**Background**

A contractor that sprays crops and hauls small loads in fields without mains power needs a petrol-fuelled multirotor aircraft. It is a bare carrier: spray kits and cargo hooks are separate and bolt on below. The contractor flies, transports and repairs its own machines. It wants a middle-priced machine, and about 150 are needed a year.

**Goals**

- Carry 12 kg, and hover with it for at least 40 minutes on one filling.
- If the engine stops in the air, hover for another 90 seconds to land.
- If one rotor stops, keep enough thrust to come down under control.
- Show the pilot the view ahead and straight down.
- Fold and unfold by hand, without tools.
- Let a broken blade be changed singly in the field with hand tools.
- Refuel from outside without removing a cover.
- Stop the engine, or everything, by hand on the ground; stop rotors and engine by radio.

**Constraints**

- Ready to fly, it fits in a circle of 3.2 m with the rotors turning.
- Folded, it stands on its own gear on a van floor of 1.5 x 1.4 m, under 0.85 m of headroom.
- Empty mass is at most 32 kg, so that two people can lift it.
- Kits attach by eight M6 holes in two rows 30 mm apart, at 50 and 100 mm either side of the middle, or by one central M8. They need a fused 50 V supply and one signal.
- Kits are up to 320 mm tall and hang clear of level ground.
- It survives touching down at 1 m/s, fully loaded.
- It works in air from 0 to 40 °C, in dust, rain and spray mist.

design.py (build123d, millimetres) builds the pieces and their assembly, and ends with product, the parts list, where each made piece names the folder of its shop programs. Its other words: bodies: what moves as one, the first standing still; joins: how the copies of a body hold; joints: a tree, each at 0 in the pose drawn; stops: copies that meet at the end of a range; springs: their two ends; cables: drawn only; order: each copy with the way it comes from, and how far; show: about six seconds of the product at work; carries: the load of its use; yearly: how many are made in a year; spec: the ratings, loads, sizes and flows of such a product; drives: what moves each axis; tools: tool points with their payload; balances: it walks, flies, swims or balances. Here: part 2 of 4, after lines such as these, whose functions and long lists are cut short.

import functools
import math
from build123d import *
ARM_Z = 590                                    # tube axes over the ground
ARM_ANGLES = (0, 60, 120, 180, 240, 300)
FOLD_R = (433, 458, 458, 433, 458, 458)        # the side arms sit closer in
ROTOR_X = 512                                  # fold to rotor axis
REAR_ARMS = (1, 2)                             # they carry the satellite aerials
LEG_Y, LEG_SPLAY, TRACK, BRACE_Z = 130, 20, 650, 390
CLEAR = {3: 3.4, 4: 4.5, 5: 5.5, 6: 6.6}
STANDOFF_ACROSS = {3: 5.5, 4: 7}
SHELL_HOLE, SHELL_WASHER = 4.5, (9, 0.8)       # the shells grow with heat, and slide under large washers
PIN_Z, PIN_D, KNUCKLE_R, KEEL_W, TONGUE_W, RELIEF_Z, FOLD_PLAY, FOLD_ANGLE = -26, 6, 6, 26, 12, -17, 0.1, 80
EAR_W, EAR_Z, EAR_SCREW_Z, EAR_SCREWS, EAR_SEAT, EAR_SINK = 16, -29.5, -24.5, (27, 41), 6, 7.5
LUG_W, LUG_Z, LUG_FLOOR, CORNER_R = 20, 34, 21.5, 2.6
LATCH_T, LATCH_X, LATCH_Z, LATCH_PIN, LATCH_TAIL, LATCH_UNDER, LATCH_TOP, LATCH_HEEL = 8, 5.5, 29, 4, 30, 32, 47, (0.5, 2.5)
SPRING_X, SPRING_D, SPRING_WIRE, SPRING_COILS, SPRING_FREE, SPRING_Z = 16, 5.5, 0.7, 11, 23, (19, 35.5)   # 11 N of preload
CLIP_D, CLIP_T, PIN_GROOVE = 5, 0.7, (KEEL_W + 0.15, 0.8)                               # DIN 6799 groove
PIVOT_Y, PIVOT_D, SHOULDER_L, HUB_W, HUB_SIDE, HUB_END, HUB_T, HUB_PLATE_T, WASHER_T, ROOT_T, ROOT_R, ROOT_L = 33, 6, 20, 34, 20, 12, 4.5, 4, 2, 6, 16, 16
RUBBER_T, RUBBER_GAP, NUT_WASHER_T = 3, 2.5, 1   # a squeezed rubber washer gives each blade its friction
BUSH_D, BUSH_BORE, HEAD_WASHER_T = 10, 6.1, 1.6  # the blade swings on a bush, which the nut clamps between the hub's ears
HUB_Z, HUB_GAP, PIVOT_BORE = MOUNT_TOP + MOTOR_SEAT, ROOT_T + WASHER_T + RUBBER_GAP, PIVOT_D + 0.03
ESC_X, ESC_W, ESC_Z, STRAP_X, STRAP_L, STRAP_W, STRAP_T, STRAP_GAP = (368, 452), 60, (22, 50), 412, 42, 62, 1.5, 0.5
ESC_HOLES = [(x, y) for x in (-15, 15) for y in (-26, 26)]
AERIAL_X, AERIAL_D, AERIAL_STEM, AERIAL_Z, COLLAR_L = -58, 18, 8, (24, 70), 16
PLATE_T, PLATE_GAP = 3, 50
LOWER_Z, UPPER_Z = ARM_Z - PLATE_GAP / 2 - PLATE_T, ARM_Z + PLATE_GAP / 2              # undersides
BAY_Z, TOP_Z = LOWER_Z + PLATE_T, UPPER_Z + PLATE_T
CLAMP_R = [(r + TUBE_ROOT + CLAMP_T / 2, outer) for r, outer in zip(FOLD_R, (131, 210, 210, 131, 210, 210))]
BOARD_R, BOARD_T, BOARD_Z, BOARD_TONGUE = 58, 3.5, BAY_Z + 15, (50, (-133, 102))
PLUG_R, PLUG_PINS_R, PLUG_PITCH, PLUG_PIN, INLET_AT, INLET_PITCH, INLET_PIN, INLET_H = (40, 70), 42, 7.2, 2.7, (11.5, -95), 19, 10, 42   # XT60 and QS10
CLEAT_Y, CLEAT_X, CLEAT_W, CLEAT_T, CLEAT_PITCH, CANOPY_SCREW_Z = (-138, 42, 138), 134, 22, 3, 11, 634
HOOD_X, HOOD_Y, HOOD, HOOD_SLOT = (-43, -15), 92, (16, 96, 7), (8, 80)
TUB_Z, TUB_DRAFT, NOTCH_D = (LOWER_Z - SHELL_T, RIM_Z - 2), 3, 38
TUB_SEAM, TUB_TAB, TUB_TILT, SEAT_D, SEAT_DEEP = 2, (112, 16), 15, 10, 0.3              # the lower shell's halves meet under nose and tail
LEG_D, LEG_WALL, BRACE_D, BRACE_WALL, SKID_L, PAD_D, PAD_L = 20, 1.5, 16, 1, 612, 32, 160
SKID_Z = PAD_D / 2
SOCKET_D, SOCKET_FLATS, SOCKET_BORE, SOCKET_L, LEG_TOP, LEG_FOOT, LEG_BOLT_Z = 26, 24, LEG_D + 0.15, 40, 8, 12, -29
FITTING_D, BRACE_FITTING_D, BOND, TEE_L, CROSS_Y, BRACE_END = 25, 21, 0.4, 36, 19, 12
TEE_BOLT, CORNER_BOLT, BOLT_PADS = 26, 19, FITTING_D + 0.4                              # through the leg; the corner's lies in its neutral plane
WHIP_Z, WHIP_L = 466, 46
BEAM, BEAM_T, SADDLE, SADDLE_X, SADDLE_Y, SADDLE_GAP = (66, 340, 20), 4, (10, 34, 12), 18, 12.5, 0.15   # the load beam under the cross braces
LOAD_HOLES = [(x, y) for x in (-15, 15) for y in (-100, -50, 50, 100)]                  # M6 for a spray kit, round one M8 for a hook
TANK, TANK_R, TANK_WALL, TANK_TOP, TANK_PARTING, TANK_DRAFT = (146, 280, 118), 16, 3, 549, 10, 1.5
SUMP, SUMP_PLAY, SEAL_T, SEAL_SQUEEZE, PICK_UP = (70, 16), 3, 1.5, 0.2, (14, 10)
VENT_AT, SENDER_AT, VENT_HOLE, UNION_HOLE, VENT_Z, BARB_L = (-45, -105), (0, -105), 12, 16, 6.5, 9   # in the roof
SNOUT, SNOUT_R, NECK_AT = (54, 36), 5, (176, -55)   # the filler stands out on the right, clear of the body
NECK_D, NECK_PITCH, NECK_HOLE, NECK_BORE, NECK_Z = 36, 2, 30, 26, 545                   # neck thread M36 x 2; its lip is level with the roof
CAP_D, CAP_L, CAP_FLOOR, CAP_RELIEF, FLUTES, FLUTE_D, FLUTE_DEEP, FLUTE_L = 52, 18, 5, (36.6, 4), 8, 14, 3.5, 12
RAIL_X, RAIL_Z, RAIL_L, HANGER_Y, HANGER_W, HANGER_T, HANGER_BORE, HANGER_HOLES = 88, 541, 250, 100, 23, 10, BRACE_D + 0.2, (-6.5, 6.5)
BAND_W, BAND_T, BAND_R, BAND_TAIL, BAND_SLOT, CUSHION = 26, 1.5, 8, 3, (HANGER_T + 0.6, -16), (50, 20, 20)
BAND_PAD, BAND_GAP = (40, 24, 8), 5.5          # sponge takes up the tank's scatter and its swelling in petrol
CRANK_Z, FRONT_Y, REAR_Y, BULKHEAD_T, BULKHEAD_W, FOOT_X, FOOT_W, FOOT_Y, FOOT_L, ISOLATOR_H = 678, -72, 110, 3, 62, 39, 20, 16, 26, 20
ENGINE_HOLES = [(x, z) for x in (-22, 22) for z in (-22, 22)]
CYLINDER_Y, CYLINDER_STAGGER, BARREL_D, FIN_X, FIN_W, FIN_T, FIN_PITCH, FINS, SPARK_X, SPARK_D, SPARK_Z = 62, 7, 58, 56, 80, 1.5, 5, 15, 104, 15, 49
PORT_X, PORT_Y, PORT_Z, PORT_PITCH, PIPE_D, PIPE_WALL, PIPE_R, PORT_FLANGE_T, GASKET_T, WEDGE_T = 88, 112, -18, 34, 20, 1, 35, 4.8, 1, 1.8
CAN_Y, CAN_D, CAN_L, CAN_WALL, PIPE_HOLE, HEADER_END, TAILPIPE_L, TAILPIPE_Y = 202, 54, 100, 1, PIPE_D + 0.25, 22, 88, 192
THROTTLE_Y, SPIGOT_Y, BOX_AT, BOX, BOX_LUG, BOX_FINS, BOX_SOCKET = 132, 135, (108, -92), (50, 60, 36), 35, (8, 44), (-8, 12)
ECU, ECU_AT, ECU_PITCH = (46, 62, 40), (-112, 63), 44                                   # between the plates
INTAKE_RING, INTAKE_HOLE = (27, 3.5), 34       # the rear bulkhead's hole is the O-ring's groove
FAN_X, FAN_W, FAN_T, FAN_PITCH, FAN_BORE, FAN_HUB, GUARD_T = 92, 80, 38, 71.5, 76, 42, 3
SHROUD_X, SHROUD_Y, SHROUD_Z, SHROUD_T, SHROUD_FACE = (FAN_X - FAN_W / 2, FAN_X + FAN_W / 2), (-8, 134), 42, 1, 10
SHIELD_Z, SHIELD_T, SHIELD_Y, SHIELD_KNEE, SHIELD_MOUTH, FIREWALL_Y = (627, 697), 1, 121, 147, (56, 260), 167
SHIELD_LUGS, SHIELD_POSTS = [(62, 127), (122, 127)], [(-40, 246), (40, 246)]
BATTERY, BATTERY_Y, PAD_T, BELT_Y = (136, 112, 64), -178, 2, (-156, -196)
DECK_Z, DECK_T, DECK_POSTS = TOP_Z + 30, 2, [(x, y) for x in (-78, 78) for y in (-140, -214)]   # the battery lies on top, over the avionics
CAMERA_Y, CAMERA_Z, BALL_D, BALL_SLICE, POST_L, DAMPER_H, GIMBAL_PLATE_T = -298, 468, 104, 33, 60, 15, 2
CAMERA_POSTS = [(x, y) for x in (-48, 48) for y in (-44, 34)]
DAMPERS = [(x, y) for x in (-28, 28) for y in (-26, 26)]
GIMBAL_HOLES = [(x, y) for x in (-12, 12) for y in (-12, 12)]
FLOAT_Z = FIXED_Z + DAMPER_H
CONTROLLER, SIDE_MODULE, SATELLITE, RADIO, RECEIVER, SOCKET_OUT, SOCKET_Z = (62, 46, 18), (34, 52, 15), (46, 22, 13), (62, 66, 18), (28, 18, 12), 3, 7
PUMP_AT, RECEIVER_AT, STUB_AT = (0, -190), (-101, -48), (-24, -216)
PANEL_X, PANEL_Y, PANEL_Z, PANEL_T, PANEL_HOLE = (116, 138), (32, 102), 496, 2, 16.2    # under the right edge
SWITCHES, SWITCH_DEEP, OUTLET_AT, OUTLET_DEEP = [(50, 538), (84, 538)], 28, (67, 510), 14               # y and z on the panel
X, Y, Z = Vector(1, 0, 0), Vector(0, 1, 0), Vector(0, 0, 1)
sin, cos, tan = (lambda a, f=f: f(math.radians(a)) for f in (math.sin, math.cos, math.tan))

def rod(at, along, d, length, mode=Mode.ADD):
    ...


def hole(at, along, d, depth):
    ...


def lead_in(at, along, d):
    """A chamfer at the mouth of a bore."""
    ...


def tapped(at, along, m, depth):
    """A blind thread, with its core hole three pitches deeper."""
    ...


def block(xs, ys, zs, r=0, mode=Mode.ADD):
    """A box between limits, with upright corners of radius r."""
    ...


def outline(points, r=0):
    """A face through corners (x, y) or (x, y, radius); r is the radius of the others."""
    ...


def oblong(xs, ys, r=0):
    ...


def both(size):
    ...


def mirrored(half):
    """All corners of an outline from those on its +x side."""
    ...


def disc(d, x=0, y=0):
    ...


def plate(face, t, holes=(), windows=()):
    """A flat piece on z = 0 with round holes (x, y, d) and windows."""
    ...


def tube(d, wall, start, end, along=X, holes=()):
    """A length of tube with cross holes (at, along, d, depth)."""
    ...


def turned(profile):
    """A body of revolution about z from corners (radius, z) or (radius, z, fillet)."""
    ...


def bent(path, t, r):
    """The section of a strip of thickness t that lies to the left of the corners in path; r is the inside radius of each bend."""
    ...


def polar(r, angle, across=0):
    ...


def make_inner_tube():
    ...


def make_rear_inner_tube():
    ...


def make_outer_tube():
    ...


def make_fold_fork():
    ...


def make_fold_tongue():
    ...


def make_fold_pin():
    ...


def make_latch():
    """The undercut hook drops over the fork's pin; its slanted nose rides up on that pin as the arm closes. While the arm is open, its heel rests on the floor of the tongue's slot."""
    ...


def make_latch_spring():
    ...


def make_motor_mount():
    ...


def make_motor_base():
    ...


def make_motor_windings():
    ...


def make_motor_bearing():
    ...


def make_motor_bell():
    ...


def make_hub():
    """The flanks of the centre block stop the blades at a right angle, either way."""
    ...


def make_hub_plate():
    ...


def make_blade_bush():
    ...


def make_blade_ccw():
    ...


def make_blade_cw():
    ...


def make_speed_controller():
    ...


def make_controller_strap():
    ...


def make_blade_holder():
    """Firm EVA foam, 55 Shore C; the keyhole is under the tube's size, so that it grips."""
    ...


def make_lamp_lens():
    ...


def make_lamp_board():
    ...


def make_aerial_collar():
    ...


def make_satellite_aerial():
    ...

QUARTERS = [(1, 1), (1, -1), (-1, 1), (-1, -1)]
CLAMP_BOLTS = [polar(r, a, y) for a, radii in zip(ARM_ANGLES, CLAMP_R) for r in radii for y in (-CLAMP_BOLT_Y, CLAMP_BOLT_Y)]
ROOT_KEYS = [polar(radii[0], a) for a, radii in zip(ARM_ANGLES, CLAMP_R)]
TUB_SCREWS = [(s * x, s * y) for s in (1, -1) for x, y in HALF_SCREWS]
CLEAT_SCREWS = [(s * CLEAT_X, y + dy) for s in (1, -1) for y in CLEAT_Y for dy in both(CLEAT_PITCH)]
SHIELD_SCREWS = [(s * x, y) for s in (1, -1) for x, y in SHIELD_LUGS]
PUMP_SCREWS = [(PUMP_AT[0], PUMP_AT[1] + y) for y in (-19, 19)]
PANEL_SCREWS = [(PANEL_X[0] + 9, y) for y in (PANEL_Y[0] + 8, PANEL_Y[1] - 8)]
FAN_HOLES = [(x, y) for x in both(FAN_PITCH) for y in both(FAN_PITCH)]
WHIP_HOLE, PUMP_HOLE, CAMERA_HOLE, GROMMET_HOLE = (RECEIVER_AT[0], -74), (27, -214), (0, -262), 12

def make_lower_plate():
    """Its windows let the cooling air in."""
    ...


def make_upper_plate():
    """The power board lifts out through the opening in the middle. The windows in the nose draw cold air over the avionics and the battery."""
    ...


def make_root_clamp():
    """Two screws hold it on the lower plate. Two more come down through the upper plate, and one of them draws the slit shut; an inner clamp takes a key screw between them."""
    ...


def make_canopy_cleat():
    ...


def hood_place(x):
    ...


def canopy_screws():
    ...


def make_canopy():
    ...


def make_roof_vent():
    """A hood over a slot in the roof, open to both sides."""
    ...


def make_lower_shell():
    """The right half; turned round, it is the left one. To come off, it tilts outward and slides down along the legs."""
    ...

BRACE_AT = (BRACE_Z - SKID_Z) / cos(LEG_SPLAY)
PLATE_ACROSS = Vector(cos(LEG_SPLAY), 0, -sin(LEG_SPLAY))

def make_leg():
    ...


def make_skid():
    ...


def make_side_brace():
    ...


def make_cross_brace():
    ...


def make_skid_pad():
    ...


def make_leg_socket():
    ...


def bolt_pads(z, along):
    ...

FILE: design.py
def make_skid_tee():
    with BuildPart() as tee:
        rod((0, -FITTING_D / 2 - 2, 0), Y, FITTING_D + 0.6, FITTING_D + 4)
        rod((0, 0, 0), Z, FITTING_D, TEE_L)
        bolt_pads(TEE_BOLT, X)
        hole((0, -FITTING_D, 0), Y, LEG_D + BOND, 2 * FITTING_D)
        hole((0, 0, LEG_FOOT), Z, LEG_D + BOND, TEE_L)
        for mouth, along in (((0, 0, TEE_L), -Z), ((0, -FITTING_D / 2 - 2, 0), Y), ((0, FITTING_D / 2 + 2, 0), -Y)):
            lead_in(mouth, along, LEG_D + BOND)
    return tee.part


def brace_corner(hand):
    """A collar on the leg, with a socket for the side brace and, behind the leg, an eye for the cross brace."""
    eye = Y * hand * CROSS_Y
    with BuildPart() as corner:
        rod((0, 0, -14), Z, FITTING_D, CORNER_BOLT + 20)
        rod((0, 0, 0), -Y * hand, BRACE_FITTING_D, 32)
        rod(eye + PLATE_ACROSS * BRACE_END, -PLATE_ACROSS, BRACE_FITTING_D, 30)
        bolt_pads(CORNER_BOLT, Y)
        hole((0, 0, -20), Z, LEG_D + BOND, 50)
        hole(-Y * hand * BRACE_END, -Y * hand, BRACE_D + BOND, 30)
        hole(eye + PLATE_ACROSS * 20, -PLATE_ACROSS, BRACE_D + BOND, 50)
        for mouth, along, d in (((0, 0, -14), Z, LEG_D), (-Y * hand * 32, Y * hand, BRACE_D), (eye + PLATE_ACROSS * BRACE_END, -PLATE_ACROSS, BRACE_D), (eye + PLATE_ACROSS * (BRACE_END - 30), PLATE_ACROSS, BRACE_D)):
            lead_in(mouth, along, d + BOND)
    return corner.part


def make_brace_corner_right():
    return brace_corner(1)


def make_brace_corner_left():
    return brace_corner(-1)


def make_whip_collar():
    with BuildPart() as collar:
        rod((0, 0, -6), Z, FITTING_D - 1, 12)
        rod((0, 0, 0), PLATE_ACROSS, 8, 18)
        hole((0, 0, -10), Z, LEG_D + BOND, 20)
        lead_in((0, 0, -6), Z, LEG_D + BOND)
        hole(PLATE_ACROSS * 12, PLATE_ACROSS, 4 + BOND, 10)
    return collar.part


def make_whip():
    return turned([(0, 0), (2, 0), (2, 12), (1.4, 16), (1.4, WHIP_L, 1), (0, WHIP_L)])


BEAM_Z = BRACE_Z - BRACE_D / 2
SADDLES = [(sx * SADDLE_X, sy * (LEG_Y + CROSS_Y)) for sx, sy in QUARTERS]
SADDLE_SCREWS = [(x, y + dy) for x, y in SADDLES for dy in (-SADDLE_Y, SADDLE_Y)]


def beam_holes():
    return [(0, 0, 9), *[(*p, CLEAR[6]) for p in LOAD_HOLES], *[(*p, CLEAR[4]) for p in SADDLE_SCREWS]]


def make_load_beam():
    w, length, high = BEAM
    with BuildPart() as beam:
        extrude(Plane.XZ * bent([(w / 2, -high), (w / 2, 0), (-w / 2, 0), (-w / 2, -high)], BEAM_T, 1.5 * BEAM_T), amount=length / 2, both=True)
        for x, y, d in beam_holes():
            hole((x, y, 0), -Z, d, BEAM_T)
    return beam.part


def make_beam_saddle():
    """It ends short of the beam, so that its screws squeeze the brace."""
    (t, w, top), r = SADDLE, BRACE_D / 2
    with BuildPart() as saddle:
        extrude(Plane.YZ * outline(mirrored([(w / 2, SADDLE_GAP - r), (w / 2, top, 6)])), amount=t / 2, both=True)
        extrude(Plane.YZ * oblong(both(BRACE_D), (-2 * BRACE_D, r), r), amount=t / 2, both=True, mode=Mode.SUBTRACT)
        for y in (-SADDLE_Y, SADDLE_Y):
            tapped((0, y, SADDLE_GAP - r), Z, 4, 11)
    return saddle.part


def make_tube_plug(d, wall):
    """Its thin ribs are larger than the tube's bore, and bend as it goes in."""
    r, stem, tip = d / 2, d / 2 - wall - 1.2, d / 2 - wall + 0.25
    ribs = [p for z in (-9.6, -7.2, -4.8, -2.4) for p in ((stem, z), (tip, z), (tip, z + 0.9), (stem, z + 0.9))]
    return turned([(0, 1.5), (stem - 1.2, 1.5), (stem - 1.2, -11), (stem, -11), *ribs, (stem, 0), (r, 0), (r, 3, 1.2), (0, 3)])


# ---- Tank
TANK_MID, SNOUT_TOP = TANK_TOP - TANK[2] / 2, TANK_PARTING + SNOUT[1] / 2
NECK_L = NECK_Z - TANK_MID - SNOUT_TOP


def moulded(xs, ys, zs, corner, edge, wall):
    """A rounded box, with draft both ways from the tank's parting, made smaller by wall."""
    def level(z):
        i = wall + abs(z - TANK_PARTING) * tan(TANK_DRAFT)
        return (Pos(0, 0, z) * oblong((xs[0] + i, xs[1] - i), (ys[0] + i, ys[1] - i), corner - wall)).outer_wire()
    low, high = zs[0] + wall, zs[1] - wall
    box = Solid.make_loft([level(z) for z in (low, *[TANK_PARTING] * (low < TANK_PARTING < high), high)], ruled=True)
    ends = box.faces().sort_by(Axis.Z)
    return box.fillet(edge - wall, [*ends[0].edges(), *ends[-1].edges()])


@functools.cache
def tank_body(wall):
    """The sump lies between the bands and keeps the tank from sliding; the snout passes under the rail to the upright filler."""
    (w, length, high), (x, y), (wide, deep) = TANK, NECK_AT, SNOUT
    body = moulded(both(w), both(length), both(high), TANK_R + 6, TANK_R, wall)
    sump = moulded(both(SUMP[0]), both(2 * (HANGER_Y - BAND_W / 2 - SUMP_PLAY)), (-high / 2 - SUMP[1], 0), 12, 7, wall)
    snout = moulded((0, x + wide / 2), (y - wide / 2, y + wide / 2), (SNOUT_TOP - deep, SNOUT_TOP), wide / 2 - 2, 7, wall)
    joined = body.fuse(snout)
    blended = joined.fillet(SNOUT_R + wall, new_edges(body, snout, combined=joined))
    whole = blended.fuse(sump)
    return whole.fillet(wall, new_edges(blended, sump, combined=whole)) if wall else whole


def tank_holes():
    roof = [(0, 0, UNION_HOLE), (*VENT_AT, VENT_HOLE), (*SENDER_AT, VENT_HOLE)]
    return [((*NECK_AT, SNOUT_TOP), NECK_HOLE), *[((x, y, TANK[2] / 2), d) for x, y, d in roof]]


def make_tank():
    with BuildPart() as tank:
        add(tank_body(0))
        add(tank_body(TANK_WALL), mode=Mode.SUBTRACT)
        for mouth, d in tank_holes():
            hole(mouth, -Z, d, TANK_WALL + 1)
    return tank.part


def make_filler_neck():
    """The origin lies under its shoulder."""
    r, spigot, bore = NECK_D / 2, NECK_HOLE / 2 - 0.1, NECK_BORE / 2
    return turned([(bore, -TANK_WALL), (spigot, -TANK_WALL), (spigot, 0), (r + 1, 0), (r + 1, 4), (r, 5), (r, NECK_L), (bore, NECK_L)])


def cap_flutes():
    return [polar((CAP_D + FLUTE_D) / 2 - FLUTE_DEEP, 360 / FLUTES * k) for k in range(FLUTES)]


def make_tank_cap():
    r, bore, relief, step = CAP_D / 2, NECK_D / 2, CAP_RELIEF[0] / 2, CAP_FLOOR + CAP_RELIEF[1]
    with BuildPart() as cap:
        add(turned([(0, 0), (r - 1, 0), (r, 1), (r, CAP_L), (bore, CAP_L), (bore, step), (relief, step), (relief, CAP_FLOOR), (0, CAP_FLOOR)]))
        for x, y in cap_flutes():
            hole((x, y, 0), Z, FLUTE_D, FLUTE_L)
    return cap.part


def make_cap_seal():
    return plate(disc(NECK_D), SEAL_T, [(0, 0, NECK_BORE)])


def barb(at, along):
    """For 3 mm hose, with room for a clip behind the bead."""
    add(Plane(origin=Vector(at), z_dir=Vector(along)) * turned([(0, -1), (1.6, -1), (1.6, BARB_L - 3), (1.9, BARB_L - 3), (1.5, BARB_L), (0, BARB_L)]))


def tank_bush(d):
    """A rubber bush that is squeezed in a hole of the tank's roof, and the head of what it holds."""
    r, under = d / 2 + 0.3, -TANK_WALL - 0.2
    return turned([(0, under - 4), (r - 1, under - 4), (r + 0.3, under), (r, under), (r, 0), (r + 2, 0), (r + 2, 2), (4.5, 2), (4.5, VENT_Z + 3.5, 1), (0, VENT_Z + 3.5)])


BUSH_DEEP, BARB_OUT = TANK_WALL + 4.2, 4.5 + BARB_L


def tank_elbow(d, inner_barb):
    with BuildPart() as elbow:
        add(tank_bush(d))
        barb((0, -4.5, VENT_Z), -Y)
        if inner_barb:
            barb((0, 0, -BUSH_DEEP), -Z)
        hole((0, 0, VENT_Z + 1.5), -Z, 2.5, 30)
        hole((0, 0, VENT_Z), -Y, 2.4, BARB_OUT)
    return elbow.part


def make_fuel_union():
    """The engine's feed; the pick-up goes in through its hole."""
    return tank_elbow(UNION_HOLE, True)


def make_tank_vent():
    """With a roll-over valve; its barb points forward."""
    return tank_elbow(VENT_HOLE, False)


def make_level_sender():
    with BuildPart() as sender:
        add(tank_bush(VENT_HOLE))
        rod((0, 0, 0), -Z, 6, TANK[2] - 10)
    return sender.part


def make_pick_up():
    """A weighted filter, which hangs in the sump on its hose."""
    d, high = PICK_UP
    with BuildPart() as filter_:
        add(turned([(0, 0), (d / 2, 0, 1), (d / 2, high, 2), (0, high)]))
        barb((0, 0, high), Z)
        hole((0, 0, 4), Z, 2.5, high + BARB_L)
    return filter_.part


def make_rail():
    return tube(BRACE_D, BRACE_WALL, *both(RAIL_L), Y)


def make_rail_hanger():
    top, r = LOWER_Z - RAIL_Z, HANGER_W / 2
    with BuildPart() as hanger:
        extrude(Plane.XZ * outline(mirrored([(r, -r - 2, 7), (r, top)])), amount=HANGER_T / 2, both=True)
        hole((0, -HANGER_T, 0), Y, HANGER_BORE, 2 * HANGER_T)
        for side in (1, -1):
            lead_in((0, side * HANGER_T / 2, 0), Y * -side, HANGER_BORE)
        hole((0, 0, 0), -Z, 4, HANGER_W)
        for x in HANGER_HOLES:
            tapped((x, 0, top), -Z, 4, 8)
    return hanger.part


BAND_FLOOR = TANK_TOP - TANK[2] - BAND_GAP - RAIL_Z


def make_tank_band():
    """A sling whose forked ends are curled over the rails, on both sides of the hangers."""
    r, t = BRACE_D / 2, BAND_T
    inner = [(RAIL_X - r - t, BAND_FLOOR, BAND_R), (RAIL_X - r - t, r + t, r + t), (RAIL_X + r + t, r + t, r + t), (RAIL_X + r + t, -BAND_TAIL)]
    outer = [(RAIL_X + r, -BAND_TAIL), (RAIL_X + r, r, r), (RAIL_X - r, r, r), (RAIL_X - r, BAND_FLOOR - t, BAND_R + t)]
    with BuildPart() as band:
        extrude(Plane.XZ * outline([*inner, *outer, *[(-p[0], *p[1:]) for p in reversed(inner + outer)]]), amount=BAND_W / 2, both=True)
        extrude(Plane.YZ * oblong(both(BAND_SLOT[0]), (BAND_SLOT[1], 2 * BRACE_D), 2), amount=2 * RAIL_X, both=True, mode=Mode.SUBTRACT)
    return band.part


def make_tank_cushion():
    return plate(oblong(both(CUSHION[0]), both(CUSHION[1]), 4), CUSHION[2])


def make_band_pad():
    return plate(oblong(both(BAND_PAD[0]), both(BAND_PAD[1]), 4), BAND_PAD[2])


def make_fuel_pump():
    with BuildPart() as pump:
        block(both(14), both(48), (-3, 0), 4)
        block(both(22), both(14), (-10, 0))
        rod((-11, 0, -17), X, 24, 22)
        for side in (1, -1):
            barb((11 * side, 0, -17), X * side)
        for x, y in PUMP_SCREWS:
            hole((0, y - PUMP_AT[1], 0), -Z, CLEAR[3], 3)
    return pump.part


# ---- Power unit; its origin lies on the crankshaft, at y = 0
FOOT_Z = TOP_Z + ISOLATOR_H - CRANK_Z


def port_outline():
    return outline([(0, -PORT_PITCH / 2 - 16, 6), (16, 0, 13), (0, PORT_PITCH / 2 + 16, 6), (-16, 0, 13)])


def make_engine():
    """Crankcase, finned cylinders with their plugs and exhaust pads, and the cage that carries the generator's stator."""
    with BuildPart() as engine:
        rod((0, 24, 0), Y, 78, REAR_Y - 30)
        rod((0, 0, 0), Y, 44, 24)
        extrude(Plane.XZ.offset(-REAR_Y) * oblong(both(58), both(58), 7), amount=12, dir=-Y)
        rod((0, FRONT_Y, 0), Y, 70, 8)
        rod((0, FRONT_Y, 0), Y, 36, 44)
        spokes = [Rot(0, 0, a) * oblong((20, 62), both(6)) for a in (45, 135, 225, 315)]
        for y in (FRONT_Y + 1, 15):
            extrude([Plane.XZ.offset(-y) * spoke for spoke in spokes], amount=6, dir=Y)
        extrude([Plane.XZ.offset(-FRONT_Y) * disc(8, *polar(59, a)) for a in (45, 135, 225, 315)], amount=22 - FRONT_Y, dir=Y)
        for s in (1, -1):
            y = CYLINDER_Y + CYLINDER_STAGGER * s
            rod((0, y, 0), X * s, BARREL_D, 116)
            rod((0, y, 0), X * s, 30, FIN_X + FIN_PITCH * (FINS - 1))
            extrude([Plane.YZ.offset(s * (FIN_X + FIN_PITCH * k)) * Pos(y, 0) * oblong(both(FIN_W), both(FIN_W), 22) for k in range(FINS)], amount=FIN_T, dir=X * s)
            rod((s * SPARK_X, y, 0), Z, SPARK_D, SPARK_Z)
            rod((s * PORT_X, y, PORT_Z), Y, 26, PORT_Y - y)
            extrude(Pos(s * PORT_X, PORT_Y, PORT_Z) * (Plane.XZ * port_outline()), amount=10.5, dir=-Y)
            hole((s * PORT_X, PORT_Y, PORT_Z), -Y, PIPE_D - 2, 25)
            extrude([Plane.XZ.offset(-PORT_Y) * disc(5, s * PORT_X, PORT_Z + z) for z in both(PORT_PITCH)], amount=10, dir=-Y, mode=Mode.SUBTRACT)
        hole((0, -2, 0), Y, 20.06, 92)
        hole((0, REAR_Y, 0), -Y, 24, 15)
        for y, depth in ((FRONT_Y, 8), (REAR_Y - 11, 11)):
            extrude([Plane.XZ.offset(-y) * disc(5, x, z) for x, z in ENGINE_HOLES], amount=depth, dir=Y, mode=Mode.SUBTRACT)
    return engine.part


def shroud(side):
    """A duct round one cylinder, from the fan's face to the collar that the silencer's box is screwed to."""
    (front, back), (low, high), y = SHROUD_Y, [z - CRANK_Z for z in SHIELD_Z], CYLINDER_Y + CYLINDER_STAGGER * side

    def duct(t, start, mode):
        (x0, x1), top = (SHROUD_X[0] + t, SHROUD_X[1] - t), SHROUD_Z - t
        along = outline([(start, -top), (95 + t / 2, -top), (101 + t / 2, low + t), (back, low + t), (back, high - t), (120 - t / 2, high - t), (97 - t / 2, top), (start, top)])
        across = outline([(side * x0, low), (side * x1, low), (side * x1, top, 5 - t), (side * x0, top, 5 - t)])
        add(Solid.extrude(Plane.YZ * along, X * side * SHROUD_X[1]) & Solid.extrude(Plane.XZ.offset(-front) * across, Y * (back - front)), mode=mode)

    with BuildPart() as cowl:
        duct(0, front, Mode.ADD)
        duct(SHROUD_T, front + SHROUD_FACE, Mode.SUBTRACT)
        hole((side * FAN_X, front, 0), Y, FAN_BORE, SHROUD_FACE)
        hole((0, y, 0), X * side, BARREL_D, FAN_X)
        hole((side * SPARK_X, y, 0), Z, SPARK_D, SPARK_Z)
        for x, z in FAN_HOLES:
            hole((side * FAN_X + x, front, z), Y, 4, SHROUD_FACE)
        for x, lug in SHIELD_LUGS:
            for z, along in ((low, Z), (high, -Z)):
                rod((side * x, lug, z), along, 8, 8)
                hole((side * x, lug, z), along, 3, 8)
    return cowl.part


def make_shroud_right():
    return shroud(1)


def make_shroud_left():
    return shroud(-1)


def make_generator_stator():
    with BuildPart() as stator:
        rod((0, -58, 0), Y, 62, 28)
        hole((0, -58, 0), Y, 36, 28)
        extrude([Plane.XZ.offset(61) * (Rot(0, 0, 20 * k) * oblong((28, 45), both(8))) for k in range(18)], amount=34, dir=Y)
    return stator.part


def make_crankshaft():
    """The shaft with the generator's magnet bell and cooling fan."""
    with BuildPart() as crank:
        rod((0, -62, 0), Y, 100, 42)
        hole((0, -62, 0), Y, 92, 37)
        rod((0, -20, 0), Y, 20, 109.9)
        rod((0, -20, 0), Y, 34, 19.9)
        extrude([Plane.XZ.offset(20) * (Rot(0, 0, 30 * k) * outline([(27, 0), (48, 9), (47.5, 11), (26.5, 2)])) for k in range(12)], amount=16, dir=Y)
    return crank.part


def make_bulkhead():
    """An upright web, narrow enough to stand between the shrouds; the feet are bent from its lower edge."""
    out, low, half = FOOT_X + FOOT_W / 2, FOOT_Z + 2 * BULKHEAD_T, BULKHEAD_W / 2
    cuts = [disc(INTAKE_HOLE), *[disc(CLEAR[5], x, z) for x, z in ENGINE_HOLES], oblong(both(2 * FOOT_X - FOOT_W), (low - 5, low + 3), 1.5)]
    with BuildPart() as bulkhead:
        extrude(Plane.XZ * outline(mirrored([(out, low), (out, low + 10, 6), (half, low + 22, 8), (half, half, 8)])), amount=BULKHEAD_T, dir=Y)
        extrude([Plane.XZ * face for face in cuts], amount=BULKHEAD_T, dir=Y, mode=Mode.SUBTRACT)
        for x in (-FOOT_X, FOOT_X):
            extrude(Plane.YZ.offset(x) * bent([(0, low + 1), (0, FOOT_Z), (FOOT_L, FOOT_Z)], BULKHEAD_T, BULKHEAD_T), amount=FOOT_W / 2, both=True)
            hole((x, FOOT_Y, FOOT_Z), Z, CLEAR[6], BULKHEAD_T)
    return bulkhead.part


def make_isolator_plate():
    return turned([(3, 0), (9.7, 0), (9.7, 2), (4.7, 2), (4.7, 7), (0, 7), (0, 6), (3, 6)])


def make_isolator_rubber():
    top = ISOLATOR_H
    return turned([(4.7, 2), (10, 2), (10, top - 2), (4.7, top - 2), (4.7, top - 7), (0, top - 7), (0, 7), (4.7, 7)])


def make_throttle_body():
    """With its injector, fuel spigot, servo and air filter."""
    start = REAR_Y + BULKHEAD_T
    with BuildPart() as body:
        extrude(Plane.XZ.offset(-start) * oblong(both(56), both(56), 6), amount=4, dir=Y)
        rod((0, start, 0), Y, 34, 34)
        rod((0, start + 33, 0), Y, 46, 12)
        block((14, 30), (THROTTLE_Y - 11, THROTTLE_Y + 11), both(24), 2)
        barb((0, SPIGOT_Y, -17), -Z)
        rod((0, start + 10, 0), Z, 11, 34)
        hole((0, start, 0), Y, 24, 45)
        hole((-18, THROTTLE_Y, 0), X, 5.06, 44)
        for x, z in ENGINE_HOLES:
            hole((x, start, z), Y, CLEAR[5], 4)
    return body.part


def make_throttle_valve():
    with BuildPart() as valve:
        rod((-21, THROTTLE_Y, 0), X, 5, 46.9)
        rod((0, THROTTLE_Y - 0.5, 0), Y, 23.7, 1)
        block((-21, -18.1), (THROTTLE_Y - 3, THROTTLE_Y + 3), (-3, 14))
    return valve.part


def make_intake_seal():
    with BuildPart() as ring:
        Torus(sum(INTAKE_RING) / 2, INTAKE_RING[1] / 2)
    return ring.part


def make_port_gasket():
    return plate(port_outline(), GASKET_T, [(0, 0, PIPE_D - 1), *[(0, y, CLEAR[5]) for y in both(PORT_PITCH)]])


def make_port_flange():
    return plate(port_outline(), PORT_FLANGE_T, [(0, 0, PIPE_HOLE), *[(0, y, CLEAR[5]) for y in both(PORT_PITCH)]])


HEADER = (CAN_Y - PORT_Y - GASKET_T - 1, PORT_X - HEADER_END)     # its two legs, to the corner


def make_header():
    with BuildPart() as header:
        with BuildLine() as path:
            FilletPolyline((0, 0), (0, HEADER[0]), (-HEADER[1], HEADER[0]), radius=PIPE_R)
        with BuildSketch(Plane.XZ):
            Circle(PIPE_D / 2)
            Circle(PIPE_D / 2 - PIPE_WALL, mode=Mode.SUBTRACT)
        sweep(path=path.line)
    return header.part


def make_silencer_can():
    """It lies across the tail; the headers enter through its ends."""
    return tube(CAN_D, CAN_WALL, *both(CAN_L), X, [((0, 0, 0), Y, PIPE_HOLE, CAN_D)])


def make_silencer_floor():
    return plate(disc(CAN_D), CAN_WALL, [(0, 0, PIPE_HOLE)])


def make_tailpipe():
    return tube(PIPE_D, PIPE_WALL, 0, TAILPIPE_L, Z)


SHIELD_H = SHIELD_Z[1] - SHIELD_Z[0]
WALL_PATH = [(SHROUD_X[1], SHROUD_Y[1]), (SHROUD_X[1], SHIELD_KNEE), SHIELD_MOUTH]
FIREWALL_PATH = mirrored([(SHROUD_X[0] + SHIELD_T, SHROUD_Y[1]), (SHROUD_X[0] + SHIELD_T, FIREWALL_Y)])


def make_heat_shield():
    """Floor and lid of the silencer's box, left bright so that they neither take up nor give off much radiant heat."""
    half = [(SHROUD_X[0], FIREWALL_Y - SHIELD_T, SHIELD_T), (SHROUD_X[0], SHIELD_Y, 1), (SHROUD_X[1], SHIELD_Y, 1), (*WALL_PATH[1], 2 * SHIELD_T), SHIELD_MOUTH]
    return plate(outline(mirrored(half)), SHIELD_T, [*[(*p, CLEAR[3]) for p in SHIELD_SCREWS], *[(*p, CLEAR[4]) for p in SHIELD_POSTS]])


def upright_strip(path):
    with BuildPart() as strip:
        extrude(bent(path, SHIELD_T, SHIELD_T), amount=SHIELD_H / 2, both=True)
    return strip.part


def make_shield_wall():
    return upright_strip(WALL_PATH)


def make_firewall():
    """It keeps the throttle body, its air and its fuel hose outside the silencer's box."""
    return upright_strip(FIREWALL_PATH)


def fan_outline():
    return oblong(both(FAN_W), both(FAN_W), 4.5)


def make_fan_frame():
    """Ribbed between its flanges, so that bolts may pass through both; the air goes toward -z."""
    with BuildPart() as frame:
        extrude(fan_outline(), amount=FAN_T)
        extrude([disc(FAN_BORE), *[disc(4.3, x, y) for x, y in FAN_HOLES]], amount=FAN_T, dir=Z, mode=Mode.SUBTRACT)
        rod((0, 0, 0), Z, FAN_HUB, 10)
        extrude([Rot(0, 0, 72 * k) * oblong((FAN_HUB / 2 - 1, FAN_BORE / 2 + 0.5), both(1.2)) for k in range(5)], amount=10, dir=Z)
    return frame.part


def make_fan_rotor():
    with BuildPart() as rotor:
        rod((0, 0, 10.1), Z, FAN_HUB, FAN_T - 11)
        for k in range(7):
            extrude(Rot(0, 0, 360 / 7 * k) * (Plane.YZ.offset(FAN_HUB / 2 - 3) * outline([(-8, 15), (-6.8, 15), (8, FAN_T - 3), (6.8, FAN_T - 3)])), amount=18.4, dir=Vector(*polar(1, 360 / 7 * k)))
    return rotor.part


def make_fan_guard():
    """Its rings keep fingers and leads out of a fan's inlet."""
    with BuildPart() as guard:
        extrude(fan_outline(), amount=GUARD_T)
        extrude([disc(FAN_BORE), *[disc(CLEAR[4], x, y) for x, y in FAN_HOLES]], amount=GUARD_T, dir=Z, mode=Mode.SUBTRACT)
        for d in (59, 42, 22):
            extrude(disc(d + 1.5) - disc(d - 1.5), amount=GUARD_T / 2, dir=Z)
        extrude([Rot(0, 0, turn) * oblong(both(FAN_BORE + 1), both(1.5)) for turn in (45, 135)], amount=GUARD_T / 2, dir=Z)
    return guard.part


def lugged_box():
    with BuildPart() as box:
        block(both(BOX[0]), both(BOX[1]), (0, BOX[2]), 4)
        block(both(16), both(2 * BOX_LUG + 10), (0, 3), 3)
        for y in (-BOX_LUG, BOX_LUG):
            hole((0, y, 0), Z, CLEAR[3], 3)
    return box.part


def make_rectifier():
    """Its fins stand in the right fan's intake, and shed 100 W at 40 K over the air; the leads enter the thick one."""
    (w, length, high), (count, tall) = BOX, BOX_FINS
    with BuildPart() as rectifier:
        add(lugged_box())
        block((-w / 2, 6 - w / 2), both(length - 8), (high, high + tall))
        for k in range(count):
            block((w / 2 - 5.5 * k - 1.5, w / 2 - 5.5 * k), both(length - 8), (high, high + tall))
    return rectifier.part


def plug_outline():
    """QS10; the square corner is its key."""
    w, length = INLET_PITCH / 2, INLET_PITCH
    return outline([(-w, -length, 1), (w, -length), (w, length), (-w, length)], 8)


def make_main_switch():
    """The battery's socket is potted in its top."""
    with BuildPart() as switch:
        add(lugged_box())
        extrude(Pos(BOX_SOCKET[0], 0, BOX[2]) * plug_outline(), amount=BOX_SOCKET[1], dir=-Z, mode=Mode.SUBTRACT)
    return switch.part


def make_engine_controller():
    with BuildPart() as case:
        block(both(ECU[0]), both(ECU[1]), (0, ECU[2]), 4)
        for y in both(ECU_PITCH):
            hole((0, y, 0), Z, 3, 7)
    return case.part


# ---- Battery and avionics
def make_battery():
    with BuildPart() as battery:
        block(both(BATTERY[0]), both(BATTERY[1]), (0, BATTERY[2]))
        fillet(battery.edges().filter_by(Axis.Y), 4)
    return battery.part


def make_battery_pad():
    return plate(oblong(both(BATTERY[0] - 8), both(BATTERY[1] - 4), 6), PAD_T)


def make_battery_belt():
    w, top = BATTERY[0] / 2, PAD_T + BATTERY[2]
    with BuildPart() as belt:
        extrude(Plane.XZ * oblong((-w - 1.5, w + 1.5), (-DECK_T - 1.5, top + 1.5), 2), amount=10, both=True)
        extrude(Plane.XZ * oblong((-w, w), (-DECK_T, top), 0.5), amount=10, both=True, mode=Mode.SUBTRACT)
    return belt.part


def make_deck():
    """With its belts undone and its plug pulled, the battery lifts straight off."""
    slots = [oblong((s * (BATTERY[0] / 2 - 0.5), s * (BATTERY[0] / 2 + 2.5)), (y - 11, y + 11), 1) for s in (1, -1) for y in BELT_Y]
    return plate(oblong(both(170), (-228, -126), 10), DECK_T, [(*p, CLEAR[4]) for p in DECK_POSTS], [oblong(both(100), (-210, -146), 12), *slots])


def module(size, rear, front=()):
    """A cased unit on its adhesive pad, with keyed sockets at the given x on its rear and front."""
    w, length, high = size
    with BuildPart() as unit:
        block(both(w), both(length), (0, high), 4)
        chamfer(unit.edges().group_by(Axis.Z)[-1], 1.5)
        for side, sockets in ((1, rear), (-1, front)):
            for x in sockets:
                block((x - 3, x + 3), (side * (length / 2 - 1), side * (length / 2 + SOCKET_OUT)), (SOCKET_Z - 3, SOCKET_Z + 3))
    return unit.part


def make_flight_controller():
    return module(CONTROLLER, (-21, 0, 21), (0,))


def make_power_module():
    return module(SIDE_MODULE, (-7, 7), (0,))


def make_bus_hub():
    return module(SIDE_MODULE, (-7, 7), (0,))


def make_satellite_receiver():
    return module(SATELLITE, (-14, 0, 14))


def make_radio_receiver():
    return module(RECEIVER, (), (0,))


def make_radio():
    with BuildPart() as radio:
        add(module(RADIO, (-24, -12, 0, 24)))
        block(both(40), both(40), (18, 28), 3)
        hole((0, 0, 19), Z, 37, 9)
        rod((0, 0, 18), Z, 15, 9)
        extrude([Pos(0, 0, 20) * Rot(0, 0, 360 / 7 * k) * outline([(6, -1), (17.5, 0), (16, 6), (6, 2)]) for k in range(7)], amount=6, dir=Z)
    return radio.part


def make_radio_aerial():
    """The origin lies at the root of its stud."""
    return turned([(0, -6), (2.5, -6), (2.5, 0), (4, 0), (4, 10), (2, 16), (2, WHIP_L, 1.5), (0, WHIP_L)])


def make_arm_plug():
    """XT60, mated, lying on the board; the bevelled side is its key."""
    with BuildPart() as plug:
        extrude(Plane.YZ * outline([(-8, 0), (6, 0), (8, 2.5), (8, 6), (6, 8.4), (-8, 8.4)]), amount=PLUG_R[1] - PLUG_R[0], dir=X)
    return plug.part


def make_supply_plug():
    """Mated, upright: two bullets in one shroud."""
    return plate(plug_outline(), INLET_H)


def make_switch_panel():
    (x0, x1), (y0, y1) = PANEL_X, PANEL_Y
    with BuildPart() as panel:
        extrude(Plane.XZ.offset(-y0) * bent([(x1, PANEL_Z), (x1, LOWER_Z), (x0, LOWER_Z)], PANEL_T, PANEL_T), amount=y1 - y0, dir=Y)
        for y, z in (*SWITCHES, OUTLET_AT):
            hole((x1, y, z), -X, PANEL_HOLE, PANEL_T)
        for x, y in PANEL_SCREWS:
            hole((x, y, LOWER_Z), -Z, CLEAR[3], PANEL_T)
    return panel.part


def make_stop_switch():
    """The origin lies on the panel's face."""
    with BuildPart() as switch:
        add(turned([(0, 4 - SWITCH_DEEP), (7.5, 4 - SWITCH_DEEP), (7.5, -11), (8, -11), (8, 0), (10, 0), (10, 4), (7, 4), (7, 11), (14.5, 11), (14.5, 17, 3), (7, 20, 10), (0, 20)]))
        for x in (-4, 4):
            for y in (-3, 3):
                block((x - 0.4, x + 0.4), (y - 1, y + 1), (-SWITCH_DEEP, 4 - SWITCH_DEEP))
    return switch.part


def make_payload_socket():
    return turned([(0, -OUTLET_DEEP), (5, -OUTLET_DEEP), (5, -9), (8, -9), (8, 0), (9.5, 0), (9.5, 1.5), (8, 1.5), (8, 7), (6.3, 7), (6.3, -2), (0, -2)])


# ---- Camera
def make_gimbal_frame():
    return plate(oblong(both(110), (-51, 41), 7), GIMBAL_PLATE_T, [(0, 0, 52), *[(*p, CLEAR[4]) for p in CAMERA_POSTS], *[(*p, 8) for p in DAMPERS]])


def make_gimbal_plate():
    return plate(oblong(both(72), both(68), 8), GIMBAL_PLATE_T, [(0, 0, 12), *[(*p, CLEAR[3]) for p in GIMBAL_HOLES], *[(*p, 8) for p in DAMPERS]])


def make_damper():
    t, h = GIMBAL_PLATE_T, DAMPER_H
    return turned([(2, -t - 1.5), (5, -t - 1.5), (5, -t), (4, -t), (4, 0), (5.5, 0), (8, h / 2, 8), (5.5, h), (4, h), (4, h + t), (5, h + t), (5, h + t + 1.5), (2, h + t + 1.5)])


PAN_Z = CAMERA_Z + BALL_D / 2 + 18


def make_gimbal_base():
    top = FLOAT_Z - CAMERA_Z
    with BuildPart() as base:
        rod((0, 0, PAN_Z - CAMERA_Z), Z, 44, FLOAT_Z - PAN_Z)
        hole((0, 0, PAN_Z - CAMERA_Z), Z, 14.06, 10)
        for x, y in GIMBAL_HOLES:
            hole((x, y, top), -Z, 3, 7)
    return base.part


def make_gimbal_yoke():
    r, top = BALL_D / 2, PAN_Z - CAMERA_Z
    with BuildPart() as yoke:
        Sphere(r)
        extrude(Plane.XZ * outline(mirrored([(BALL_SLICE + 9, 0), (BALL_SLICE + 9, top - 8, 14)])), amount=14, both=True)
        rod((-BALL_SLICE - 0.5, 0, 0), X, BALL_D + 3, 2 * BALL_SLICE + 1, Mode.SUBTRACT)
        rod((0, 0, top - 9), Z, 48, 8.9)
        rod((0, 0, top - 1), Z, 14, 10.9)
        hole((-BALL_SLICE - 9, 0, 0), X, 12.06, 2 * BALL_SLICE + 18)
    return yoke.part


def make_camera_ball():
    r = BALL_D / 2
    with BuildPart() as ball:
        Sphere(r)
        block(both(2 * BALL_SLICE), both(2 * BALL_D), both(2 * BALL_D), mode=Mode.INTERSECT)
        rod((-BALL_SLICE - 8.9, 0, 0), X, 12, 2 * BALL_SLICE + 17.8)
        rod((0, 0, 0), -Y, 54, r + 16)
        hole((0, -r - 16, 0), Y, 46, 5)
    return ball.part


def make_camera_window():
    return turned([(0, 0), (23, 0), (23, 2), (0, 2)])


# ---- Standard parts
def hex_socket(top, across, depth):
    extrude(Pos(0, 0, top) * outline([polar(across / 2 / cos(30), 60 * k) for k in range(6)]), amount=depth, dir=-Z, mode=Mode.SUBTRACT)


@functools.cache
def make_cap_screw(m, length):
    head, key = {3: (5.5, 2.5), 4: (7, 3), 5: (8.5, 4)}[m]
    with BuildPart() as screw:
        add(turned([(0, -length), (0.39 * m, -length), (m / 2, 0.12 * m - length), (m / 2, 0), (head / 2, 0), (head / 2, 0.9 * m), (0.45 * head, m), (0, m)]))
        hex_socket(m, key, 0.55 * m)
    return screw.part


@functools.cache
def make_button_screw(m, length):
    head, high, key = {3: (5.7, 1.65, 2), 4: (7.6, 2.2, 2.5), 6: (10.5, 3.3, 4)}[m]
    with BuildPart() as screw:
        add(turned([(0, -length), (0.39 * m, -length), (m / 2, 0.12 * m - length), (m / 2, 0), (head / 2, 0), (head / 2, 0.15 * high), (0.42 * head, 0.6 * high), (0.25 * head, high), (0, high)]))
        hex_socket(high, key, 0.6 * high)
    return screw.part


def make_set_screw():
    with BuildPart() as screw:
        add(turned([(0, -5), (1.55, -5), (2, -4.5), (2, 0), (0, 0)]))
        hex_socket(0, 2, 2)
    return screw.part


def make_shoulder_screw():
    """ISO 7379, 6 x 20, M5; the origin lies at the shoulder's end."""
    with BuildPart() as screw:
        add(turned([(0, -9.5), (2.02, -9.5), (2.5, -9.02), (2.5, -2.4), (1.93, -2.4), (1.93, 0), (2.82, 0), (3, 0.18), (3, SHOULDER_L - 2), (2.82, SHOULDER_L - 2), (2.82, SHOULDER_L),
                    (5, SHOULDER_L), (5, SHOULDER_L + 4.1), (4.6, SHOULDER_L + 4.5), (0, SHOULDER_L + 4.5)]))
        hex_socket(SHOULDER_L + 4.5, 3, 2.4)
    return screw.part

def hexagon(across, high, m, collar=0):
    with BuildPart() as part:
        extrude(outline([polar(across / 2 / cos(30), 60 * k) for k in range(6)]), amount=high)
        if collar:
            rod((0, 0, high), Z, 0.93 * across, collar)
        hole((0, 0, 0), Z, m, high + collar)
    return part.part


def make_lock_nut(m):
    across, high, collar = {3: (5.5, 2.4, 1.6), 4: (7, 3.2, 1.8), 5: (8, 4.7, 1.5)}[m]
    return hexagon(across, high, m, collar)


def make_switch_nut():
    return hexagon(19, 3, 16)


def make_standoff(m, length):
    across = STANDOFF_ACROSS[m]
    with BuildPart() as standoff:
        rod((0, 0, 0), Z, 1.18 * across, length)
        chamfer(standoff.edges().filter_by(GeomType.CIRCLE), 0.08 * across)
        extrude(outline([polar(across / 2 / cos(30), 60 * k + 30) for k in range(6)]), amount=length, mode=Mode.INTERSECT)
        hole((0, 0, 0), Z, m, min(length / 2, 12))
        hole((0, 0, length), -Z, m, min(length / 2, 12))
    return standoff.part


def make_washer(bore, d, t):
    return plate(disc(d), t, [(0, 0, bore)])


def make_latch_pin():
    r = LATCH_PIN / 2
    return turned([(0, 0), (r - 0.4, 0), (r, 0.4), (r, LUG_W - 0.4), (r - 0.4, LUG_W), (0, LUG_W)])


def make_e_clip():
    with BuildPart() as clip:
        add(plate(disc(11), CLIP_T, [(0, 0, CLIP_D)], [outline([(0, -2.05), (6, -2.6), (6, 2.6), (0, 2.05)])]))
    return clip.part


def make_grommet():
    r = GROMMET_HOLE / 2
    return turned([(3, 2), (r + 2, 2, 0.8), (r + 2, 0), (r, 0), (r, -PLATE_T), (r + 0.6, -PLATE_T), (r - 0.6, -PLATE_T - 2), (3, -PLATE_T - 2)])


# ---- Where the copies stand
def at(point, up=Z, x=None):
    """The place whose origin is point and whose z is up; a screw's head points up."""
    return Location(Plane(origin=Vector(point), z_dir=Vector(up), x_dir=x)) if x else Location(Plane(origin=Vector(point), z_dir=Vector(up)))


def spot(place, *point):
    return tuple(round(v, 3) for v in (place * Pos(*point)).position)


def way(place, direction):
    return tuple(round(v, 6) for v in (place * Pos(direction)).position - place.position)


def screwed(points, z, up=Z):
    return [at((x, y, z), up) for x, y in points]


ARMS = [Location((0, 0, ARM_Z), (0, 0, a)) * Pos(r, 0, 0) for a, r in zip(ARM_ANGLES, FOLD_R)]
ROTORS = [arm * Pos(ROTOR_X, 0, 0) for arm in ARMS]
PIVOTS = [rotor * Pos(0, y, 0) for rotor in ROTORS for y in (PIVOT_Y, -PIVOT_Y)]
HALVES = [arm * Rot(0, 0, turn) for arm in ARMS for turn in (180, 0)]
CLAMPS = [Location((0, 0, ARM_Z), (0, 0, a)) * Pos(r, 0, 0) for a, radii in zip(ARM_ANGLES, CLAMP_R) for r in radii]
LEGS = [Location((sx * TRACK / 2, sy * LEG_Y, SKID_Z), (0, 0, 90 - 90 * sx)) * Rot(0, -LEG_SPLAY, 0) for sx, sy in QUARTERS]
FITTING_BOLTS = [(place * Pos(0, 0, z), along) for place, (sx, sy) in zip(LEGS, QUARTERS) for z, along in ((TEE_BOLT, X), (BRACE_AT + CORNER_BOLT, Y * sx * sy))]
WHIP = LEGS[3] * Pos(0, 0, (WHIP_Z - SKID_Z) / cos(LEG_SPLAY))
ENGINE, CAMERA = Pos(0, 0, CRANK_Z), Pos(0, CAMERA_Y, CAMERA_Z)
PORTS = [Location((s * PORT_X, PORT_Y + GASKET_T, CRANK_Z + PORT_Z), (0, 90 - 90 * s, 0)) for s in (1, -1)]
HUB_TOP, DECK_TOP, BOARD_TOP = HUB_Z + HUB_T + HUB_GAP + HUB_PLATE_T, DECK_Z + DECK_T, BOARD_Z + BOARD_T
CAP, UNION = at((*NECK_AT, NECK_Z + CAP_FLOOR + SEAL_T - SEAL_SQUEEZE), -Z, X), Location((0, 0, TANK_TOP), (0, 0, -90))
SUMP_Z, PAD_X = TANK_TOP - TANK[2] - SUMP[1] + TANK_WALL, RAIL_X - BRACE_D / 2 - BAND_T
BAND_PADS = [place for y in (HANGER_Y, -HANGER_Y) for place in (Pos(0, y, RAIL_Z + BAND_FLOOR), *[at((s * PAD_X, y, TANK_MID + TANK_PARTING), X * -s, Z) for s in (1, -1)])]
FANS = [at((s * FAN_X, SHROUD_Y[0], CRANK_Z), -Y, X) for s in (1, -1)]
CAN, SHIELD_MID, SHIELD_FACES = Pos(0, CAN_Y, CRANK_Z + PORT_Z), Pos(0, 0, sum(SHIELD_Z) / 2), ((SHIELD_Z[0] - SHIELD_T, -Z), (SHIELD_Z[1] + SHIELD_T, Z))
PANEL_PLACES = [at((PANEL_X[1], y, z), X, Y) for y, z in (*SWITCHES, OUTLET_AT)]
BATTERY_Z, BATTERY_PLUG = DECK_TOP + PAD_T, (BOX_SOCKET[0] - BOX_AT[0], BOX_AT[1], TOP_Z + BOX[2] - BOX_SOCKET[1])
GROMMETS = [(*WHIP_HOLE, BAY_Z), (*PUMP_HOLE, BAY_Z), (*CAMERA_HOLE, TOP_Z)]

if __name__ == "__main__":
    inner_tube, rear_inner_tube, outer_tube = make_inner_tube(), make_rear_inner_tube(), make_outer_tube()
    fork, tongue, fold_pin, e_clip, latch, latch_pin, spring = make_fold_fork(), make_fold_tongue(), make_fold_pin(), make_e_clip(), make_latch(), make_latch_pin(), make_latch_spring()
    mount, motor_base, windings, bearing, bell = make_motor_mount(), make_motor_base(), make_motor_windings(), make_motor_bearing(), make_motor_bell()
    hub, hub_plate, blade_ccw, blade_cw, shoulder_screw = make_hub(), make_hub_plate(), make_blade_ccw(), make_blade_cw(), make_shoulder_screw()
    washer, rubber_washer, nut_washer, shell_washer = make_washer(10.5, 20, WASHER_T), make_washer(10.4, 16, RUBBER_T), make_washer(5.3, 10, NUT_WASHER_T), make_washer(3.2, *SHELL_WASHER)
    bush, head_washer = make_blade_bush(), make_washer(6.4, 12, HEAD_WASHER_T)
    lower_shell, port_gasket, fan_frame, fan_rotor, fan_guard, nut3 = make_lower_shell(), make_port_gasket(), make_fan_frame(), make_fan_rotor(), make_fan_guard(), make_lock_nut(3)
    controller, strap, holder, lens, lamp = make_speed_controller(), make_controller_strap(), make_blade_holder(), make_lamp_lens(), make_lamp_board()
    collar, aerial, clamp, cleat, hood = make_aerial_collar(), make_satellite_aerial(), make_root_clamp(), make_canopy_cleat(), make_roof_vent()
    leg, skid, side_brace, cross_brace, pad, skid_plug = make_leg(), make_skid(), make_side_brace(), make_cross_brace(), make_skid_pad(), make_tube_plug(LEG_D, LEG_WALL)
    socket, tee, corner_right, corner_left = make_leg_socket(), make_skid_tee(), make_brace_corner_right(), make_brace_corner_left()
    rail, brace_plug, hanger, band, cushion, set_screw = make_rail(), make_tube_plug(BRACE_D, BRACE_WALL), make_rail_hanger(), make_tank_band(), make_tank_cushion(), make_set_screw()
    bulkhead, isolator_plate, isolator_rubber, port_flange, header = make_bulkhead(), make_isolator_plate(), make_isolator_rubber(), make_port_flange(), make_header()
    belt, arm_plug, supply_plug, switch, switch_nut, damper, grommet = make_battery_belt(), make_arm_plug(), make_supply_plug(), make_stop_switch(), make_switch_nut(), make_damper(), make_grommet()
    nut4, nut5, board_post, deck_post, camera_post = make_lock_nut(4), make_lock_nut(5), make_standoff(3, BOARD_Z - BAY_Z), make_standoff(4, DECK_Z - TOP_Z), make_standoff(4, POST_L)
    saddle, band_pad, silencer_floor, heat_shield, shield_wall = make_beam_saddle(), make_band_pad(), make_silencer_floor(), make_heat_shield(), make_shield_wall()
    shield_post, wedge_washer = make_standoff(4, SHIELD_H), make_washer(5.4, 9, WEDGE_T)
    camera_posts = [(x, CAMERA_Y + y) for x, y in CAMERA_POSTS]
    assembly = Compound(children=[
        Pos(0, 0, LOWER_Z) * make_lower_plate(),  # Lower plate-1
        Pos(0, 0, UPPER_Z) * make_upper_plate(),  # Upper plate-1
        *[place * clamp for place in CLAMPS],  # Root clamp
        *[place * make_cap_screw(4, 40) for place in screwed(CLAMP_BOLTS, TOP_Z)],  # Clamp bolt
        *[place * make_cap_screw(4, 10) for place in screwed(CLAMP_BOLTS, LOWER_Z, -Z)],  # Clamp screw
        *[place * make_button_screw(4, 12) for place in screwed(ROOT_KEYS, TOP_Z)],  # Root key screw
        *[Rot(0, 0, turn) * lower_shell for turn in (0, 180)],  # Lower shell
        *[place * shell_washer for place in screwed(TUB_SCREWS, TUB_Z[0] + SEAT_DEEP, -Z)],  # Shell washer
        *[place * make_button_screw(3, 6) for place in screwed(TUB_SCREWS, TUB_Z[0] + SEAT_DEEP - SHELL_WASHER[1], -Z)],  # Shell screw
        Pos(0, 0, 0) * make_canopy(),  # Canopy-1
        *[hood_place(x) * hood for x in HOOD_X],  # Roof vent
        *[Location((0, y, TOP_Z), (0, 0, turn)) * cleat for turn in (0, 180) for y in CLEAT_Y],  # Canopy cleat
        *[place * make_button_screw(3, 6) for place in screwed(CLEAT_SCREWS, TOP_Z + CLEAT_T)],  # Cleat screw
        *[at(point, out) * shell_washer for point, out in canopy_screws()],  # Canopy washer
        *[at(point + out * SHELL_WASHER[1], out) * make_button_screw(3, 6) for point, out in canopy_screws()],  # Canopy screw

        *[arm * inner_tube for k, arm in enumerate(ARMS) if k not in REAR_ARMS],  # Inner tube
        *[ARMS[k] * rear_inner_tube for k in REAR_ARMS],  # Rear inner tube
        *[ARMS[k] * Pos(AERIAL_X, 0, 0) * collar for k in REAR_ARMS],  # Aerial collar
        *[ARMS[k] * Pos(AERIAL_X, 0, AERIAL_Z[0]) * aerial for k in REAR_ARMS],  # Satellite aerial
        *[place * fork for place in HALVES[::2]],  # Fold fork
        *[arm * tongue for arm in ARMS],  # Fold tongue
        *[place * at((x, -EAR_SEAT, EAR_SCREW_Z), -Y) * make_cap_screw(4, 14) for place in HALVES for x in EAR_SCREWS],  # Fold screw
        *[arm * at((0, -KEEL_W / 2, PIN_Z), Y) * fold_pin for arm in ARMS],  # Fold pin
        *[arm * at((0, KEEL_W / 2 + 0.2, PIN_Z), Y, Z) * e_clip for arm in ARMS],  # Fold clip
        *[arm * latch for arm in ARMS],  # Latch
        *[place * at((LATCH_X, -LUG_W / 2, LATCH_Z), Y) * latch_pin for place in HALVES],  # Latch pin
        *[arm * Pos(SPRING_X, 0, SPRING_Z[0]) * spring for arm in ARMS],  # Latch spring
        *[arm * outer_tube for arm in ARMS],  # Outer tube
        *[arm * controller for arm in ARMS],  # Speed controller
        *[arm * Pos(STRAP_X, 0, 0) * strap for arm in ARMS],  # Controller strap
        *[arm * at((STRAP_X + x, y, ESC_Z[0] - STRAP_GAP - STRAP_T), -Z) * make_cap_screw(3, 8) for arm in ARMS for x, y in ESC_HOLES],  # Strap screw
        *[rotor * mount for rotor in ROTORS],  # Motor mount
